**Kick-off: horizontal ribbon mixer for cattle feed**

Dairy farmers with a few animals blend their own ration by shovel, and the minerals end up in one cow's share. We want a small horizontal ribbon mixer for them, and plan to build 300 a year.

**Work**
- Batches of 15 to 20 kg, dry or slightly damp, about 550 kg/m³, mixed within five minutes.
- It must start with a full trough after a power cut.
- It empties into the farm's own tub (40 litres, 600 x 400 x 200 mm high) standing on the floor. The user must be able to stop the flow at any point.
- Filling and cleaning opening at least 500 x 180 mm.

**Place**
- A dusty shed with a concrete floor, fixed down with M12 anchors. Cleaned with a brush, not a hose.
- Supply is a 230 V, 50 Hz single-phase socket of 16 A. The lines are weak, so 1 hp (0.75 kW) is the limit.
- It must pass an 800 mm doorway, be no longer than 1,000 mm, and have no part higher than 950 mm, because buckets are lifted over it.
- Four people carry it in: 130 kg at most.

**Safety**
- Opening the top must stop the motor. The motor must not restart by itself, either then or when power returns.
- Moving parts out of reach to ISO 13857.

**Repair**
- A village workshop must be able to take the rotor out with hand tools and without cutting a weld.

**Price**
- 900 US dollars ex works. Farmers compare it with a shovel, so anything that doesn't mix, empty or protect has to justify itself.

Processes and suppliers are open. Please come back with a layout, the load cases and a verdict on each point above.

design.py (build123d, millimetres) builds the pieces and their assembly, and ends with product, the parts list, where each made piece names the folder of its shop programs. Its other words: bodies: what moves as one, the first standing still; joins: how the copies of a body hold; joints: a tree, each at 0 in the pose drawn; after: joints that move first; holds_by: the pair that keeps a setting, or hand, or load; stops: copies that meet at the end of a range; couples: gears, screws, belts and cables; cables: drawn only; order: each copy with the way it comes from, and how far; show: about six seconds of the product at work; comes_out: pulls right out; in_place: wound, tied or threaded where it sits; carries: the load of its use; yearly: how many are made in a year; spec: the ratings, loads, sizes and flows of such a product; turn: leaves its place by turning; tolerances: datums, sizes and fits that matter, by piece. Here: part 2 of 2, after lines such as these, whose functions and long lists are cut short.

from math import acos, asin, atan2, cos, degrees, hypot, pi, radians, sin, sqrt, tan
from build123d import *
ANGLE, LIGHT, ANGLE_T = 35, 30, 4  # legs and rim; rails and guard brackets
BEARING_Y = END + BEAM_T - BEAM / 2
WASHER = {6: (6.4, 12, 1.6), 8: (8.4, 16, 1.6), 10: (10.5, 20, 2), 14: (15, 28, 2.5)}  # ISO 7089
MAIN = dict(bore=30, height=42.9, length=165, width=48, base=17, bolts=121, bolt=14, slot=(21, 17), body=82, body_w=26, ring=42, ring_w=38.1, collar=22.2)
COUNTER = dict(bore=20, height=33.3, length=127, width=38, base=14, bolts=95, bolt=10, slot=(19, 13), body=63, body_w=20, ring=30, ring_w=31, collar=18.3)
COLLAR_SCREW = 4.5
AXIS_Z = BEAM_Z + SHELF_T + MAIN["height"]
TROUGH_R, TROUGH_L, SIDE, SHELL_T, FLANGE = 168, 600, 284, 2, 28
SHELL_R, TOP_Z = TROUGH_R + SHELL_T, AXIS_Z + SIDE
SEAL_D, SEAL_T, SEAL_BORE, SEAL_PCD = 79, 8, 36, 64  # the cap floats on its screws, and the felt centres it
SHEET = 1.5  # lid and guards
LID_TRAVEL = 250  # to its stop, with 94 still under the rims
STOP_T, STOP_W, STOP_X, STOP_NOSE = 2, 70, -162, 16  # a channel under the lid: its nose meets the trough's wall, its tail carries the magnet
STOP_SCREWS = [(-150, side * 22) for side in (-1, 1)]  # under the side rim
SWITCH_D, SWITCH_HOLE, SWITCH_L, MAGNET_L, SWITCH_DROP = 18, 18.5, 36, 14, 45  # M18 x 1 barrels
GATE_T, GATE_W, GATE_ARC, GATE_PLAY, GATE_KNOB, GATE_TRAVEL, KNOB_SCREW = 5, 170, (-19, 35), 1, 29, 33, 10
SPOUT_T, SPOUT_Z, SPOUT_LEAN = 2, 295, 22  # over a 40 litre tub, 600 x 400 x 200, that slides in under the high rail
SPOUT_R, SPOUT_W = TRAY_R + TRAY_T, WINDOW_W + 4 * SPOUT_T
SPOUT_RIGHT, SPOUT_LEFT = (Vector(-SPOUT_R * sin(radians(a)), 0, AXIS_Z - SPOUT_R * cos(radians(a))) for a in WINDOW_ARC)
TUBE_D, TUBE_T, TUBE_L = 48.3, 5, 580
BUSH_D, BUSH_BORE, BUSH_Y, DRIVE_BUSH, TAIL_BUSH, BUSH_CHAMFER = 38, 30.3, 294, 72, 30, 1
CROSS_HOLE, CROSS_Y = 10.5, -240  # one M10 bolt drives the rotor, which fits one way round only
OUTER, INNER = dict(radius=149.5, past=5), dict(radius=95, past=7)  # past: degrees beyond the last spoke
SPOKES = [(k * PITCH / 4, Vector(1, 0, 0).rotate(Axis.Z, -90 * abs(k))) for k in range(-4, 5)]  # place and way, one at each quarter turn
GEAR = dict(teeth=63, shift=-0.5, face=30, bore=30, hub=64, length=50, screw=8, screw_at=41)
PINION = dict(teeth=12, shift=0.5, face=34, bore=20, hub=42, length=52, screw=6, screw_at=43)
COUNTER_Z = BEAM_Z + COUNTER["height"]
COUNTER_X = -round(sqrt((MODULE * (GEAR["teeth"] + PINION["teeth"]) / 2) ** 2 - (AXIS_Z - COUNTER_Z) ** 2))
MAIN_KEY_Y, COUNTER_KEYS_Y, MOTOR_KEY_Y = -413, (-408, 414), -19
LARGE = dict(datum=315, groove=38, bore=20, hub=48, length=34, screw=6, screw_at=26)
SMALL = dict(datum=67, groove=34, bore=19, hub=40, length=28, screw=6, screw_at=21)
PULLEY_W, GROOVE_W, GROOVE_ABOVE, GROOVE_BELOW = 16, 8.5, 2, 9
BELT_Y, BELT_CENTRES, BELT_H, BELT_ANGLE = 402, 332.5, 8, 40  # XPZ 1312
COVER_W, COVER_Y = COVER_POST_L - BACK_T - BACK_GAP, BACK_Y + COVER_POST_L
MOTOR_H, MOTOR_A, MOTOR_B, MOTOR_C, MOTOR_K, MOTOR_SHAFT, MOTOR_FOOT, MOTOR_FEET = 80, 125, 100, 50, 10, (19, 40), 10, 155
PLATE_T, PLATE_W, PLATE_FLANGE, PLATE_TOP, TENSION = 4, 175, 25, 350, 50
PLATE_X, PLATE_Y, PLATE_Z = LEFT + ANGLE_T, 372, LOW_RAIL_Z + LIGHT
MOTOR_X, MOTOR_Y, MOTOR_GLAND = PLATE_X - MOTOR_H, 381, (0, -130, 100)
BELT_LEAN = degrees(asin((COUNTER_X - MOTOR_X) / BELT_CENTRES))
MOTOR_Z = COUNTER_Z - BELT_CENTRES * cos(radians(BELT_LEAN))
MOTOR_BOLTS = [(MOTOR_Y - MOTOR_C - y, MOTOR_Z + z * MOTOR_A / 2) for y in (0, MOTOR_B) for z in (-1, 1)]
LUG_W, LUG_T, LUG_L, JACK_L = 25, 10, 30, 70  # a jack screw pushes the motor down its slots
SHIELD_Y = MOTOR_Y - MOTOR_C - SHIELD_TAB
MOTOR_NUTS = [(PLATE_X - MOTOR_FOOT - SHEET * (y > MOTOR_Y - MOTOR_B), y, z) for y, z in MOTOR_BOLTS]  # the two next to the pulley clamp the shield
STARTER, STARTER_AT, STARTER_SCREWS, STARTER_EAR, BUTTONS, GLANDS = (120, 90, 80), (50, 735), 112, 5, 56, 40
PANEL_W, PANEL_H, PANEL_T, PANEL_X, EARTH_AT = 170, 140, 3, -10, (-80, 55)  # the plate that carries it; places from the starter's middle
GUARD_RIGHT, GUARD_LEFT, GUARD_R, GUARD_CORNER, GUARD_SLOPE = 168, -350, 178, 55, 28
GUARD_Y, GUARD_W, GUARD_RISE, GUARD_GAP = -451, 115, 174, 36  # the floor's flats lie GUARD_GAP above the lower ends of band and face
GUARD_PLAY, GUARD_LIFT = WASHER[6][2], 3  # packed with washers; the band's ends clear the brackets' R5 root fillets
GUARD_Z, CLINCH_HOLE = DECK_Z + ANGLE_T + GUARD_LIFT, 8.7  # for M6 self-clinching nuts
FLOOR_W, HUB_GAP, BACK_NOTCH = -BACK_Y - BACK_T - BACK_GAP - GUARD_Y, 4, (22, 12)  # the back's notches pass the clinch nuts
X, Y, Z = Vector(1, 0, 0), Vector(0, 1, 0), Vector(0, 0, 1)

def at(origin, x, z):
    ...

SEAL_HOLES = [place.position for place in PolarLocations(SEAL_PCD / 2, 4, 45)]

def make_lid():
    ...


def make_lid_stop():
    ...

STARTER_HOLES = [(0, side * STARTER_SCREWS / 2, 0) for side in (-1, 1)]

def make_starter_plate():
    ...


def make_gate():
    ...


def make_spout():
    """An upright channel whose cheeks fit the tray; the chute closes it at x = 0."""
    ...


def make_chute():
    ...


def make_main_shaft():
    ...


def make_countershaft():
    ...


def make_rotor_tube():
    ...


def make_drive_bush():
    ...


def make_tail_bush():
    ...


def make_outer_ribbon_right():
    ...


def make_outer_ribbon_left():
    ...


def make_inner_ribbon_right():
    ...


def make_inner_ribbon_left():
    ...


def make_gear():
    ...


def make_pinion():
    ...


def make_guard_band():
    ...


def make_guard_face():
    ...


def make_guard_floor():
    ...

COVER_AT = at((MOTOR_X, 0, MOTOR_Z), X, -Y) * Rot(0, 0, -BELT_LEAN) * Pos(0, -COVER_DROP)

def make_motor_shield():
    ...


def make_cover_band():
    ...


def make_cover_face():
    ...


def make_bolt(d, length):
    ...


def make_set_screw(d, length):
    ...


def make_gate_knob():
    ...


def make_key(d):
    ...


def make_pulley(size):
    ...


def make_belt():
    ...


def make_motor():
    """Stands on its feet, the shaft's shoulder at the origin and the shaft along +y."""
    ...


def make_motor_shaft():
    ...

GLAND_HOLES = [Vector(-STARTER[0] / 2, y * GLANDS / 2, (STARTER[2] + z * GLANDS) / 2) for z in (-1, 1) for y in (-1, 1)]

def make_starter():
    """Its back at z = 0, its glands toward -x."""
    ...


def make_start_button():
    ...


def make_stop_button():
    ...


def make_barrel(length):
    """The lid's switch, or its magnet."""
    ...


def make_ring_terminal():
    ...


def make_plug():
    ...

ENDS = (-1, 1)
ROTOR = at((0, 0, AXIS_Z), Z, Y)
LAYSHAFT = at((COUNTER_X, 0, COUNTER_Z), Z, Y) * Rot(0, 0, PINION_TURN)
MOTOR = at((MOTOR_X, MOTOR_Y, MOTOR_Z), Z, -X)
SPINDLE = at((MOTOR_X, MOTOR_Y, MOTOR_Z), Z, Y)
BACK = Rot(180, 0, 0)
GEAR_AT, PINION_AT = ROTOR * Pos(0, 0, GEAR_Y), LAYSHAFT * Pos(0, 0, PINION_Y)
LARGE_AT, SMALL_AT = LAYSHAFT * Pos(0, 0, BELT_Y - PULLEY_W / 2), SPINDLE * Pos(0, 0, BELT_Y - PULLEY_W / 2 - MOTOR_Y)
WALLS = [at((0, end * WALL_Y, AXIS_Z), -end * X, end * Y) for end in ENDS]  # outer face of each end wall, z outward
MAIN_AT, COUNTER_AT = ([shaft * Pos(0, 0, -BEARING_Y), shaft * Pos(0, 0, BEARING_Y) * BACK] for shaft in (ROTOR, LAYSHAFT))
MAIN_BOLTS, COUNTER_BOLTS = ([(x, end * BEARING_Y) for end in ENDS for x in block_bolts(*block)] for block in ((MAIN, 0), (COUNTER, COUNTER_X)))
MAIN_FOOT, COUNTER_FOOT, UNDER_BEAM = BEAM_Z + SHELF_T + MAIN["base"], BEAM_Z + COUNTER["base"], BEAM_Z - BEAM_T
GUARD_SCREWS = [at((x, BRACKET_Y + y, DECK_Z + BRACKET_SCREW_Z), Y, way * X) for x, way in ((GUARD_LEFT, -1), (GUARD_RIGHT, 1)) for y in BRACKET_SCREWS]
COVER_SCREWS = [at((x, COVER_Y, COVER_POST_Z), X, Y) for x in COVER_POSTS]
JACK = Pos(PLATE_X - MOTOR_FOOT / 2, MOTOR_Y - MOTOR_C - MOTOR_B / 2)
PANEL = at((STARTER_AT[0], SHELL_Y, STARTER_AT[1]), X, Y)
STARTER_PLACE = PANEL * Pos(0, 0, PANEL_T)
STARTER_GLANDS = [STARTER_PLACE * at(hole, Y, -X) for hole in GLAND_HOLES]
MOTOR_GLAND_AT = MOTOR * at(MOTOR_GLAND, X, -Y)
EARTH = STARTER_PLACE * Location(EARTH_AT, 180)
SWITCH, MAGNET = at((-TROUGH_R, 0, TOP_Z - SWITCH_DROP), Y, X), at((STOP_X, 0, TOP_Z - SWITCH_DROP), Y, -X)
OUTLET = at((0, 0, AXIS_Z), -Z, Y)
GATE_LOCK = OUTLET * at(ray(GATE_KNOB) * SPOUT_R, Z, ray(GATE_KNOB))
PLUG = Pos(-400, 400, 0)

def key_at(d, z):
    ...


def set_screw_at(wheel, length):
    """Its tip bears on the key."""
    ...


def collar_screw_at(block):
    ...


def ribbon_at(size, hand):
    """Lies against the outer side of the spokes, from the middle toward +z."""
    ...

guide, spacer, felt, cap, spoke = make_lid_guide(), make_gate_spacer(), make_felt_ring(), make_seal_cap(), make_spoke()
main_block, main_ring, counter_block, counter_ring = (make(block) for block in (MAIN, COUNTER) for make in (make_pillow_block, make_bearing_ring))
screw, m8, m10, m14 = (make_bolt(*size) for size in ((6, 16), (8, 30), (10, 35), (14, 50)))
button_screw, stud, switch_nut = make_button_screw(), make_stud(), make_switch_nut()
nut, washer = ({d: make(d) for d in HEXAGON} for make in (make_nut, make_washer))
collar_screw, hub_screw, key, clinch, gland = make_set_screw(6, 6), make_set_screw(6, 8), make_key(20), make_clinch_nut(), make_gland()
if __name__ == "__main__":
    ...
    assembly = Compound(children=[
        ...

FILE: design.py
        at((SPOUT_RIGHT.X, SPOUT_W / 2, SPOUT_Z), -X, Z) * make_spout(),  # Spout-1
        at(SPOUT_RIGHT, Y, X.rotate(Axis.Y, SPOUT_LEAN)) * make_chute(),  # Chute-1
        OUTLET * make_gate(),  # Gate-1
        GATE_LOCK * washer[8],  # Gate washer-1
        GATE_LOCK * Pos(0, 0, WASHER[8][2]) * make_gate_knob(),  # Gate knob-1
        at((-SHELL_R, 0, TOP_Z), X, -Y) * make_lid(),  # Lid-1

        at((STOP_X, 0, TOP_Z - SWITCH_DROP - SWITCH_D), Z, Y) * make_lid_stop(),  # Lid stop-1
        *[Pos(*place, TOP_Z - STOP_T) * BACK * clinch for place in STOP_SCREWS],  # Lid nut
        *[Pos(*place, TOP_Z + SHEET) * button_screw for place in STOP_SCREWS],  # Lid screw, thread lock
        SWITCH * make_barrel(SWITCH_L),  # Lid switch-1
        MAGNET * make_barrel(MAGNET_L),  # Lid magnet-1
        *[place * Pos(0, 0, -t) * BACK * switch_nut for place, t in ((SWITCH, SHELL_T), (MAGNET, STOP_T))],  # Switch nut
        *[place * felt for place in WALLS],  # Felt ring
        *[place * cap for place in WALLS],  # Seal cap
        *[place * Pos(hole + Z * SEAL_T) * washer[6] for place in WALLS for hole in SEAL_HOLES],  # Seal washer
        *[place * Pos(hole + Z * (SEAL_T + WASHER[6][2])) * screw for place in WALLS for hole in SEAL_HOLES],  # Seal screw, thread lock
        ROTOR * make_main_shaft(),  # Main shaft-1
        ROTOR * make_rotor_tube(),  # Rotor tube-1
        ROTOR * Pos(0, 0, -BUSH_Y) * make_drive_bush(),  # Drive bush-1
        ROTOR * Pos(0, 0, BUSH_Y - TAIL_BUSH) * make_tail_bush(),  # Tail bush-1
        *[ROTOR * at((0, 0, y), Z, way) * spoke for y, way in SPOKES],  # Spoke
        ROTOR * ribbon_at(OUTER, -1) * make_outer_ribbon_left(),  # Outer ribbon left-1
        ROTOR * BACK * ribbon_at(OUTER, 1) * make_outer_ribbon_right(),  # Outer ribbon right-1
        ROTOR * ribbon_at(INNER, 1) * make_inner_ribbon_right(),  # Inner ribbon right-1
        ROTOR * BACK * ribbon_at(INNER, -1) * make_inner_ribbon_left(),  # Inner ribbon left-1
        Pos(0, CROSS_Y, AXIS_Z + TUBE_D / 2) * make_bolt(10, 65),  # Cross bolt-1

        Pos(0, CROSS_Y, AXIS_Z - TUBE_D / 2) * BACK * nut[10],  # Cross nut-1
        *[place * main_block for place in MAIN_AT],  # Main block
        *[place * main_ring for place in MAIN_AT],  # Main ring
        *[place * collar_screw_at(MAIN) * collar_screw for place in MAIN_AT],  # Main collar screw
        *[Pos(*place, MAIN_FOOT) * washer[14] for place in MAIN_BOLTS],  # Main washer
        *[Pos(*place, MAIN_FOOT + WASHER[14][2]) * m14 for place in MAIN_BOLTS],  # Main bolt
        *[Pos(*place, UNDER_BEAM) * BACK * nut[14] for place in MAIN_BOLTS],  # Main nut
        ROTOR * key_at(MAIN["bore"], MAIN_KEY_Y) * make_key(MAIN["bore"]),  # Gear key-1
        GEAR_AT * make_gear(),  # Gear-1
        GEAR_AT * set_screw_at(GEAR, 12) * make_set_screw(8, 12),  # Gear screw, thread lock-1
        LAYSHAFT * make_countershaft(),  # Countershaft-1
        *[at((COUNTER_X, end * BEARING_Y, COUNTER_Z), Z, Y) * counter_block for end in ENDS],  # Counter block
        *[place * counter_ring for place in COUNTER_AT],  # Counter ring
        *[place * collar_screw_at(COUNTER) * collar_screw for place in COUNTER_AT],  # Counter collar screw
        *[Pos(*place, COUNTER_FOOT) * washer[10] for place in COUNTER_BOLTS],  # Counter washer
        *[Pos(*place, COUNTER_FOOT + WASHER[10][2]) * m10 for place in COUNTER_BOLTS],  # Counter bolt
        *[Pos(*place, UNDER_BEAM) * BACK * nut[10] for place in COUNTER_BOLTS],  # Counter nut
        *[LAYSHAFT * key_at(COUNTER["bore"], y) * key for y in COUNTER_KEYS_Y],  # Key
        SPINDLE * key_at(MOTOR_SHAFT[0], MOTOR_SHAFT[1] + MOTOR_KEY_Y) * key,  # Key-3
        PINION_AT * make_pinion(),  # Pinion-1
        LARGE_AT * make_pulley(LARGE),  # Large pulley-1
        SMALL_AT * make_pulley(SMALL),  # Motor pulley-1
        *[place * set_screw_at(wheel, 8) * hub_screw for place, wheel in ((PINION_AT, PINION), (LARGE_AT, LARGE), (SMALL_AT, SMALL))],  # Hub screw, thread lock
        at((COUNTER_X, BELT_Y - PULLEY_W / 2, COUNTER_Z), Z, Y) * Rot(0, 0, BELT_LEAN) * make_belt(),  # Belt-1
        MOTOR * make_motor(),  # Motor-1
        SPINDLE * make_motor_shaft(),  # Motor shaft-1
        at((PLATE_X - MOTOR_FOOT, SHIELD_Y, MOTOR_Z), Y, Z) * make_motor_shield(),  # Motor shield-1
        *[at(place, Y, way * X) * washer[8] for way, places in ((1, [(PLATE_X + PLATE_T, *bolt) for bolt in MOTOR_BOLTS]), (-1, MOTOR_NUTS)) for place in places],  # Motor washer
        *[at((PLATE_X + PLATE_T + WASHER[8][2], *place), Y, X) * m8 for place in MOTOR_BOLTS],  # Motor bolt
        *[at((x - WASHER[8][2], y, z), Y, -X) * nut[8] for x, y, z in MOTOR_NUTS],  # Motor nut
        JACK * Pos(0, 0, MOTOR_Z + MOTOR_FEET / 2 + JACK_L) * make_bolt(8, JACK_L),  # Jack screw-1
        JACK * Pos(0, 0, PLATE_TOP + LUG_T) * nut[8],  # Jack nut-1
        PANEL * make_starter_plate(),  # Starter plate-1
        *[PANEL * Pos(hole) * BACK * clinch for hole in STARTER_HOLES],  # Starter nut
        STARTER_PLACE * make_starter(),  # Starter-1
        STARTER_PLACE * Pos(-BUTTONS / 2, 0, STARTER[2]) * make_start_button(),  # Start button-1

        STARTER_PLACE * Pos(BUTTONS / 2, 0, STARTER[2]) * make_stop_button(),  # Stop button-1
        *[STARTER_PLACE * Pos(hole) * Pos(0, 0, STARTER_EAR) * washer[6] for hole in STARTER_HOLES],  # Starter washer
        *[STARTER_PLACE * Pos(hole) * Pos(0, 0, STARTER_EAR + WASHER[6][2]) * screw for hole in STARTER_HOLES],  # Starter screw
        *[place * gland for place in (*STARTER_GLANDS, MOTOR_GLAND_AT)],  # Gland
        EARTH * Pos(0, 0, -PANEL_T) * stud,  # Earth stud-1
        EARTH * make_ring_terminal(),  # Earth terminal-1
        EARTH * Pos(0, 0, 1) * nut[6],  # Earth nut-1
        PLUG * make_plug(),  # Plug-1
        at((GUARD_RIGHT, GUARD_Y + GUARD_W, GUARD_Z), Z, -Y) * make_guard_band(),  # Guard band-1
        at((GUARD_RIGHT, GUARD_Y, GUARD_Z), Z, -Y) * make_guard_face(),  # Guard face-1
        at((GUARD_LEFT + SHEET, GUARD_Y + FLOOR_W, GUARD_Z + GUARD_GAP), X, -Y) * make_guard_floor(),  # Guard floor-1
        *[place * Pos(0, 0, -SHEET) * BACK * clinch for place in GUARD_SCREWS],  # Clinch nut
        *[place * Pos(0, 0, z) * washer[6] for z in (0, GUARD_PLAY + ANGLE_T) for place in GUARD_SCREWS],  # Guard washer
        *[place * Pos(0, 0, GUARD_PLAY + ANGLE_T + WASHER[6][2]) * screw for place in GUARD_SCREWS],  # Guard screw, thread lock
        Pos(0, COVER_Y) * COVER_AT * make_cover_band(),  # Cover band-1
        Pos(0, COVER_Y + SHEET) * COVER_AT * make_cover_face(),  # Cover face-1
        *[place * Pos(0, 0, SHEET) * washer[6] for place in COVER_SCREWS],  # Cover washer
        *[place * Pos(0, 0, SHEET + WASHER[6][2]) * screw for place in COVER_SCREWS],  # Cover screw, thread lock
    ])


def copies(name, *numbers):
    """copies("Foot", 4): all four; copies("Foot", 3, 4): the third to the fourth."""
    first, last = numbers if len(numbers) == 2 else (1, numbers[0])
    return [f"{name}-{k}" for k in range(first, last + 1)]


def put(names, way, travel):
    return {"put": [names] if isinstance(names, str) else names, "from": way, "travel": travel}


def nuts_under_beams(name, bolts):
    return [{"put": [nut], "path": [-Z * 70, X * (COUNTER_X - x), Y * (-80 if y > 0 else 80), -X * 400]} for nut, (x, y) in zip(copies(name, 4), bolts)]


def made(names, finish, material="mild steel S235"):
    return {name: {"folder": name.lower().replace(" ", "_"), "material": material, "finish": finish} for name in names.split(", ")}


def thread(d, start, end, pitch=1.5, male=False):
    return {"male": male, "d": d, "pitch": pitch, "from": start, "to": end}


def pillow_block(name, unit, block, grams):
    z = block["collar"] - COLLAR_SCREW
    return {f"{name} block": {"bought": unit, "material": "cast iron", "finish": "#33506e paint", "grams": grams[0]},
            f"{name} ring": {"bought": unit, "material": "bearing steel 100Cr6", "finish": "steel", "grams": grams[1],
                             "threads": [thread(6, [block["ring"] / 2, 0, z], [block["bore"] / 2, 0, z], 1)]}}


def stock_pulley(size):
    return {"bought": f"V-belt pulley SPZ {size['datum']}, one groove, finished bore {size['bore']} H7 with keyway", "material": "cast iron", "finish": "cast iron",
            "threads": [thread(size["screw"], *([d / 2, 0, size["screw_at"]] for d in (size["hub"], size["bore"])), 1)]}


def via(place, point, way):
    return ["frame", (place * Pos(point)).position, (place * Pos(way)).position - place.position]


def through(gland, way):
    """A cable's run through a gland to the terminals behind it: way 1 comes out, -1 goes in."""
    return [via(gland, Z * z, Z * way) for z in (-10, 28)[::way]]


def along(*points):
    return [["frame", point, way] for point, way in points]


PALE, GREY, GREEN = "#dddcd6 paint", "#aaa598 paint", "#3f8f5c paint"
MOTOR_UNIT = "single-phase induction motor 0.75 kW 230 V 1440 rpm, IEC 80 B3, IP55, capacitor start and run, starting torque 2.2 x rated"
STARTER_UNIT = "two-pole starter switch 230 V 0.75 kW, IP55 box, with fuse, thermal overload, no-volt release and latching mushroom stop"
STANDARD = {
    "ISO4017 M6x16": "Cover screw, thread lock; Seal screw, thread lock; Starter screw", "ISO4017 M8x30": "Motor bolt", "ISO4017 M8x70": "Jack screw",
    "ISO4017 M10x35": "Counter bolt", "ISO4017 M10x65": "Cross bolt", "ISO4017 M14x50": "Main bolt",
    "ISO7040 M6": "Earth nut; Rim nut", "ISO7040 M8": "Motor nut; Jack nut", "ISO7040 M10": "Counter nut; Cross nut", "ISO7040 M14": "Main nut",
    "ISO7089 M6": "Seal washer; Starter washer; Cover washer; Guard washer", "ISO7089 M8": "Motor washer; Gate washer", "ISO7089 M10": "Counter washer", "ISO7089 M14": "Main washer",
    "ISO4026 M6x6": "Main collar screw; Counter collar screw", "ISO4026 M6x8": "Hub screw, thread lock", "ISO4026 M8x12": "Gear screw, thread lock",
    "CLINCH M6": "Clinch nut; Lid nut; Starter nut", "STUD M6x16": "Earth stud; Rim stud", "GLAND M16": "Gland"}
RIBBONS = ["Outer ribbon right-1", "Outer ribbon left-1", "Inner ribbon left-1", "Inner ribbon right-1"]
WELDS = {  # MIG fillets: unbroken on the rotor and where they shut feed in, stitched on the guards
    "Front leg-1": ["Foot-1", "Tie-1", "Rail-1", "Cross member-1"], "Front leg-2": ["Foot-2", "Tie-1", "Rail-2", "Cross member-1"],
    "Rear leg-1": ["Foot-3", "Tie-2", "Rail-1", "Rear beam-1", "Motor plate-1"], "Rear leg-2": ["Foot-4", "Tie-2", "Rail-2", "Rear beam-1"],
    "Cross member-1": copies("Post", 2) + copies("Guard bracket", 2), "Front beam-1": copies("Post", 2), "Motor plate-1": ["Rail-1", "Jack lug-1"],
    "Guard back-1": ["Front beam-1", *copies("Guard bracket", 2)], "Rear beam-1": [*copies("Cover post", 2), "Cover back-1"],
    "Shell-1": [*copies("End wall", 2), *copies("Hoop", 2), "Front rim-1", "Rear rim-1", "Tunnel-1", *copies("Gate spacer", 2)],
    "End wall-1": [*copies("Rib", 3), "Shelf-1"], "End wall-2": [*copies("Rib", 4, 6), "Shelf-2"], "Starter plate-1": ["Rib-4", "Rib-5"],
    "Front rim-1": ["Lid guide-1"], "Rear rim-1": ["Lid guide-2"], "Gate tray-1": [*copies("Gate spacer", 2), "Spout-1"], "Spout-1": ["Chute-1"],
    "Rotor tube-1": ["Drive bush-1", "Tail bush-1", *copies("Spoke", 9)],
    "Outer ribbon right-1": copies("Spoke", 5), "Inner ribbon left-1": copies("Spoke", 5)[::2],
    "Outer ribbon left-1": copies("Spoke", 5, 9), "Inner ribbon right-1": copies("Spoke", 5, 9)[::2],
    "Guard band-1": ["Guard face-1", "Guard floor-1"], "Guard face-1": ["Guard floor-1"], "Cover band-1": ["Cover face-1"], "Cover back-1": ["Cover sleeve-1"]}
CLINCHED = {
    "Guard band-1": copies("Clinch nut", 4), "Lid stop-1": copies("Lid nut", 2), "Shell-1": copies("Rim stud", 3),
    "Starter plate-1": [*copies("Starter nut", 2), "Earth stud-1"]}
RATIO = GEAR["teeth"] / PINION["teeth"] * LARGE["datum"] / SMALL["datum"]
KEY_UP = (LAYSHAFT * Pos(X)).position - LAYSHAFT.position
KNOB_OUT = (GATE_LOCK * Pos(Z)).position - GATE_LOCK.position

product = {
    "name": "Horizontal ribbon mixer for cattle feed",
    "yearly": 300,
    "pieces": {
        **made("Foot, Front leg, Rear leg, Tie, Rail, Cross member, Post, Front beam, Rear beam, Guard bracket, Motor plate, Jack lug, Cover post", PALE),
        **made("End wall, Hoop, Rib, Shelf, Front rim, Rear rim, Side rim, Lid guide, Starter plate, Seal cap, Guard back, Cover back, Cover sleeve", PALE),
        **made("Shell, Tunnel, Gate spacer, Gate tray, Spout, Chute", GREY),
        **made("Lid, Lid stop, Gate, Guard band, Guard face, Guard floor, Cover band, Cover face, Motor shield", GREEN),
        **made("Rotor tube, Drive bush, Tail bush, Spoke, Outer ribbon right, Outer ribbon left, Inner ribbon left, Inner ribbon right", "steel"),
        **made("Main shaft, Countershaft, Pinion", "steel", "steel C45"),
        **made("Gear", PALE, "cast iron"),
        **made("Felt ring", "grey felt", "felt"),
        **{name: {"bought": size} for size, names in STANDARD.items() for name in names.split("; ")},
        "Guard screw, thread lock": {"bought": "ISO4017 M6x16", "finish": "blackened steel"},
        "Lid screw, thread lock": {"bought": "ISO7380 M6x10", "finish": "blackened steel"},
        **pillow_block("Main", "pillow block ball bearing UCP206, bore 30", MAIN, (1100, 200)),
        **pillow_block("Counter", "pillow block ball bearing UCP204, bore 20", COUNTER, (560, 90)),
        "Gate knob": {"bought": "star knob DIN 6336, 40 across, with steel screw M8x10", "finish": "black plastic", "grams": 30,
                      "threads": [thread(8, [0, 0, 0], [0, 0, -KNOB_SCREW], 1.25, True)]},
        "Gear key": {"bought": "parallel key DIN 6885 A 8x7x40", "material": "steel C45", "finish": "steel"},
        "Key": {"bought": "parallel key DIN 6885 A 6x6x32", "material": "steel C45", "finish": "steel"},
        "Large pulley": stock_pulley(LARGE), "Motor pulley": stock_pulley(SMALL),
        "Belt": {"bought": "cogged V-belt XPZ 1312", "material": "rubber", "finish": "black rubber", "grams": 85},
        "Motor": {"bought": MOTOR_UNIT, "material": "aluminium A380", "finish": "#33506e paint", "grams": 11000,
                  "threads": [thread(16, MOTOR_GLAND, Vector(MOTOR_GLAND) + Y * 10)]},
        "Motor shaft": {"bought": MOTOR_UNIT, "material": "steel C45", "finish": "steel"},
        "Starter": {"bought": STARTER_UNIT, "material": "ABS V0", "finish": "light grey plastic", "grams": 700,
                    "threads": [thread(16, hole, hole + X * 10) for hole in GLAND_HOLES]},
        "Start button": {"bought": STARTER_UNIT, "material": "ABS V0", "finish": "green plastic"},
        "Stop button": {"bought": STARTER_UNIT, "material": "ABS V0", "finish": "red plastic"},
        **{name: {"bought": unit, "material": "PBT-GF30 V0", "finish": "red plastic", "threads": [thread(SWITCH_D, [0, 0, 0], [0, 0, -length], 1, True)]}
           for name, unit, length in (("Lid switch", "coded magnetic safety switch M18x1, 230 V 1 A, IP67, with lead", SWITCH_L), ("Lid magnet", "coded actuator M18x1", MAGNET_L))},
        "Switch nut": {"bought": "lock nut M18x1", "material": "PA6", "finish": "black plastic", "threads": [thread(SWITCH_D, [0, 0, 0], [0, 0, 4], 1)]},
        "Earth terminal": {"bought": "ring terminal M6, 4 mm2", "material": "copper", "finish": "tin"},
        "Plug": {"bought": "mains plug 230 V 16 A, three pins, with cord grip", "material": "PVC", "finish": "black plastic", "grams": 80}},
    "bodies": {
        "frame": ["Shell-1"],
        "rotor": ["Main shaft-1", "Rotor tube-1", "Drive bush-1", "Tail bush-1", *copies("Spoke", 9), *RIBBONS, "Cross bolt-1", "Cross nut-1",
                  *copies("Main ring", 2), *copies("Main collar screw", 2), "Gear key-1", "Gear-1", "Gear screw, thread lock-1"],
        "countershaft": ["Countershaft-1", *copies("Counter ring", 2), *copies("Counter collar screw", 2), *copies("Key", 2), "Pinion-1", "Large pulley-1", *copies("Hub screw, thread lock", 2)],
        "motor": ["Motor shaft-1", "Key-3", "Motor pulley-1", "Hub screw, thread lock-3"],
        "lid": ["Lid-1", "Lid stop-1", *copies("Lid nut", 2), *copies("Lid screw, thread lock", 2), "Lid magnet-1", "Switch nut-2"],
        "gate": ["Gate-1", "Gate washer-1"], "knob": ["Gate knob-1"]},
    "joins": [
        *[[a, b, "weld"] for a, others in WELDS.items() for b in others],
        *[[b, a, "press"] for a, others in CLINCHED.items() for b in others]],
    "joints": [
        # Anticlockwise, seen on its shaft: the outer ribbons sweep to the outlet, and the gear's lowest teeth run away from the mesh
        {"name": "motor", "type": "hinge", "on": "frame", "moves": "motor", "at": SPINDLE.position, "axis": Y},
        {"name": "countershaft", "type": "hinge", "on": "frame", "moves": "countershaft", "at": LAYSHAFT.position, "axis": Y},
        {"name": "rotor", "type": "hinge", "on": "frame", "moves": "rotor", "at": ROTOR.position, "axis": Y},
        {"name": "lid", "type": "slide", "on": "frame", "moves": "lid", "at": [0, 0, TOP_Z], "axis": X, "range": [0, LID_TRAVEL]},
        {"name": "gate", "type": "hinge", "on": "frame", "moves": "gate", "at": OUTLET.position, "axis": Y, "range": [0, GATE_TRAVEL],
         "after": {"gate lock": 180}, "holds_by": ["Gate washer-1", "Gate tray-1"]},  # the knob clamps the tray between washer and gate
        {"name": "gate lock", "type": "screw", "on": "gate", "moves": "knob", "at": GATE_LOCK.position, "axis": KNOB_OUT, "pitch": 1.25, "range": [0, 5 * 360], "comes_out": True}],
    "stops": [
        {"joint": "lid", "at": 0, "between": ["Lid-1", "Side rim-1"]}, {"joint": "lid", "at": LID_TRAVEL, "between": ["Lid stop-1", "Shell-1"]},
        *[{"joint": "gate", "at": end, "between": ["Gate knob-1", "Gate tray-1"]} for end in (0, GATE_TRAVEL)]],
    "couples": [
        {"follows": "countershaft", "drive": "motor", "between": ["Large pulley-1", "Motor pulley-1"], "belt": "Belt-1"},
        {"follows": "rotor", "drive": "countershaft", "ratio": -PINION["teeth"] / GEAR["teeth"], "between": ["Gear-1", "Pinion-1"]}],
    "cables": [
        {"d": 8, "finish": "black rubber", "through": [
            via(PLUG, (0, -22.5, 25), -Y), *along(((-320, 310, 30), X), ((-228, 320, 130), Z), ((-228, 320, 600), Z), ((-150, 362, 715), X)), *through(STARTER_GLANDS[3], -1)]},
        {"d": 8, "finish": "black rubber", "through": [
            *through(STARTER_GLANDS[2], 1), *along(((-150, 368, 750), -X), ((-255, 320, 600), -Z), ((-400, 200, 380), -X - Z), ((-451, 170, 290), -Z)), *through(MOTOR_GLAND_AT, -1)]},
        {"d": 5, "finish": "black rubber", "through": [
            via(SWITCH, -Z * SWITCH_L, -Z), *along(((-225, 30, 787), Y), ((-190, 320, 780), Y), ((-150, 352, 765), X)), *through(STARTER_GLANDS[0], -1)]},
        {"d": 4, "finish": "green plastic", "through": [*through(STARTER_GLANDS[1], 1), *along(((-72, 346, 698), -Z)), via(EARTH, (21, 0, 2.5), -X)]}],
    "order": [
        {"group": "stand", "steps": [
            {"put": ["Rail-1"]}, put("Tie-1", -Z, 50), put("Tie-2", -Z, 50), put("Front leg-1", -Y, 60), put("Rear leg-1", Y, 60),
            put("Front leg-2", -Y, 60), put("Rear leg-2", Y, 60), put("Rail-2", Z, 300), put(copies("Foot", 4), -Z, 30),
            put("Motor plate-1", Z, 400), put("Jack lug-1", Z, 200), put("Cross member-1", Z, 200), put(copies("Post", 2), Z, 200), put(copies("Guard bracket", 2), Z, 200),
            put("Front beam-1", Z, 80), put("Rear beam-1", Z, 80), put(copies("Cover post", 2), Y, 80), put("Guard back-1", -Y, 100),
            put("Cover back-1", Y, 80), put("Cover sleeve-1", -X, 200)]},
        {"group": "rotor", "steps": [
            {"put": ["Rotor tube-1"]}, put("Drive bush-1", -Y, 80), put("Tail bush-1", Y, 40), put("Spoke-5", Z, 30),
            put("Inner ribbon right-1", Y, 320), put("Inner ribbon left-1", -Y, 320), put("Outer ribbon left-1", Y, 320), put("Outer ribbon right-1", -Y, 320),
            *[put([f"Spoke-{5 - k}", f"Spoke-{5 + k}"], way, 160) for k, way in enumerate((-X, -Z, X, Z), 1)]]},
        *[{"group": name, "steps": [{"put": [f"End wall-{k}"]}, put(copies("Rib", 3 * k - 2, 3 * k), end * Y, 40), put(f"Shelf-{k}", end * Y, 40)]}
          for k, end, name in ((1, -1, "front wall"), (2, 1, "rear wall"))],

        *[{"group": f"{name.lower()} rim", "steps": [{"put": [f"{name} rim-1"]}, put(f"Lid guide-{k}", -Z, 40)]} for k, name in ((1, "Front"), (2, "Rear"))],
        {"group": "starter plate", "steps": [{"put": ["Starter plate-1"]}, put([*copies("Starter nut", 2), "Earth stud-1"], -Y, 30)]},
        {"group": "outlet", "steps": [{"put": ["Gate tray-1"]}, put("Spout-1", -Z, 40), put("Chute-1", X - Z, 40)]},
        {"group": "trough", "steps": [
            {"put": ["Shell-1"]}, put(copies("Rim stud", 3), X, 30), put(copies("Gate spacer", 2), -X - Z, 40), put("@outlet", -X - Z, 60), put("Tunnel-1", -X, 60),
            put("@rear wall", Y, 80), put("@front wall", -Y, 80), put("Hoop-1", -Y, 100), put("Hoop-2", Y, 100),
            put("@front rim", Z, 50), put("@rear rim", Z, 50), put("@starter plate", Y, 30)]},
        {"group": "motor", "steps": [{"put": ["Motor-1", "Motor shaft-1"]}, put("Key-3", Z, 30), put("Gland-5", -Y, 20)]},
        {"group": "jack", "steps": [{"put": ["Jack screw-1"]}, put("Jack nut-1", -Z, 50)]},
        {"group": "lid stop", "steps": [{"put": ["Lid stop-1"]}, put(copies("Lid nut", 2), -Z, 80), put("Lid magnet-1", -X, 30), put("Switch nut-2", X, 100)]},
        {"group": "guard", "steps": [{"put": ["Guard band-1"]}, put(copies("Clinch nut", 2), X, 20), put(copies("Clinch nut", 3, 4), -X, 20),
                                     put("Guard face-1", -Y, 30), put("Guard floor-1", Y, 120)]},
        {"group": "cover", "steps": [{"put": ["Cover band-1"]}, put("Cover face-1", Y, 30)]},
        # Rotor, felts and main bearings go into the standing trough, and come out of it again once the shaft is drawn forward
        {"put": ["@stand"]}, put("@trough", Z, 500),
        *[step for k, end in ((1, -1), (2, 1)) for step in (
            *[{"put": names, "path": [end * Y * 35, Z * 40, X * 300]} for names in (
                [f"Felt ring-{k}"], [f"Seal cap-{k}"], copies("Seal washer", 4 * k - 3, 4 * k), copies("Seal screw, thread lock", 4 * k - 3, 4 * k))],
            {"put": [f"Main block-{k}", f"Main ring-{k}"], "path": [Z * 20, X * 300]})],
        put(copies("Main washer", 4), Z, 60), put(copies("Main bolt", 4), Z, 80), *nuts_under_beams("Main nut", MAIN_BOLTS),
        put("@rotor", Z, 500), put("Main shaft-1", -Y, 850), put("Cross bolt-1", Z, 400), {"put": ["Cross nut-1"], "path": [-Z * 22, X * 45, Z * 400]},
        put(copies("Main collar screw", 2), Z, 40),
        put(["Counter block-1", "Counter ring-1"], Z, 60), put(["Counter block-2", "Counter ring-2"], Z, 60),
        put(copies("Counter washer", 4), Z, 60), put(copies("Counter bolt", 4), Z, 80), *nuts_under_beams("Counter nut", COUNTER_BOLTS),
        put("Countershaft-1", Y, 900), put(copies("Counter collar screw", 2), KEY_UP, 40), put(copies("Key", 2), KEY_UP, 30), put("Gear key-1", Z, 30),
        put("Gear-1", -Y, 70), put("Pinion-1", -Y, 70), put("Large pulley-1", Y, 70), put("Gear screw, thread lock-1", Z, 40), put(copies("Hub screw, thread lock", 2), KEY_UP, 30),
        put("Motor shield-1", -X, 200),  # held at the sleeve while the motor's shaft goes through it
        {"put": ["@motor"], "path": [-Y * 60, -X * 200]}, put(copies("Motor washer", 4), X, 40), put(copies("Motor bolt", 4), X, 50),
        *[{"put": copies(name, first, first + 3)[k::2], "path": [-X * 16, way * 40, -X * 250]}
          for name, first in (("Motor washer", 5), ("Motor nut", 1)) for k, way in enumerate((-Z, Z))],
        put("Motor pulley-1", Y, 60), put("Hub screw, thread lock-3", Z, 30),
        {"put": ["Belt-1"], "in_place": "wound"},  # an endless belt, laid over the pulleys with the motor slid up
        put("@jack", Z, 60),
        put(["Starter-1", "Start button-1", "Stop button-1"], Y, 60), put(copies("Starter washer", 2), Y, 130), put(copies("Starter screw", 2), Y, 130),
        put(copies("Gland", 4), -X, 20), put("Earth terminal-1", Y, 30), put("Earth nut-1", Y, 30), put("Plug-1", Z, 60),
        put("Gate-1", X, 200) | {"turn": {"at": OUTLET.position, "axis": Y, "angle": -66}}, put("Gate washer-1", KNOB_OUT, 30), put("Gate knob-1", KNOB_OUT, 30),
        {"put": ["Lid switch-1"], "path": [X * 50, Z * 100]}, put("Switch nut-1", -X, 50),
        put("@lid stop", Z, 100), put("Lid-1", X, 400), put(copies("Lid screw, thread lock", 2), Z, 30), put("Side rim-1", -X, 50), put(copies("Rim nut", 3), -X, 30),
        put("@cover", Y, 80), put(copies("Cover washer", 2), Y, 30), put(copies("Cover screw, thread lock", 2), Y, 30),
        put("@guard", -Y, 150), put(copies("Guard washer", 4), Z, 400),
        *[put(names, way, 30) for k, way in ((1, -X), (3, X)) for names in (copies("Guard washer", k + 4, k + 5), copies("Guard screw, thread lock", k, k + 1))]],
    "show": [
        {"move": {"motor": round(540 * RATIO)}, "seconds": 1.5, "steady": True},
        {"move": {"gate lock": 180}, "seconds": 0.3}, {"move": {"gate": GATE_TRAVEL}, "seconds": 0.6},
        {"move": {"motor": round(900 * RATIO)}, "seconds": 1, "steady": True},
        {"move": {"lid": LID_TRAVEL, "motor": round(1080 * RATIO)}, "seconds": 0.6, "steady": True},
        {"move": {"motor": round(1440 * RATIO)}, "seconds": 2}, {"move": {"lid": 0}, "seconds": 0.7}],
    "carries": [{"on": ["Shell-1"], "newtons": 200}],
    "tolerances": {name: {"features": [{"at": [0, 0, wheel["length"] / 4], "d": wheel["bore"], "size": "H7"}]} for name, wheel in (("Gear", GEAR), ("Pinion", PINION))},
    "spec": {"volts": 230, "watts": 750, "rpm": 1440, "loads": [{"joint": "rotor", "newton_metres": 110}],
             "work": [{"drive": "motor", "by": "motor", "out": "rotor", "travel": 360 / RATIO, "newtons": 100000, "rated": 4970}],
             "flows": [{"of": "dry feed", "bar": 0.02, "in": [-30, 100, TOP_Z - 20], "out": [0, 0, SPOUT_Z + 10],
                        "open": {"gate": GATE_TRAVEL}, "shut": {"gate": 0}, "bore": 70}]},
}
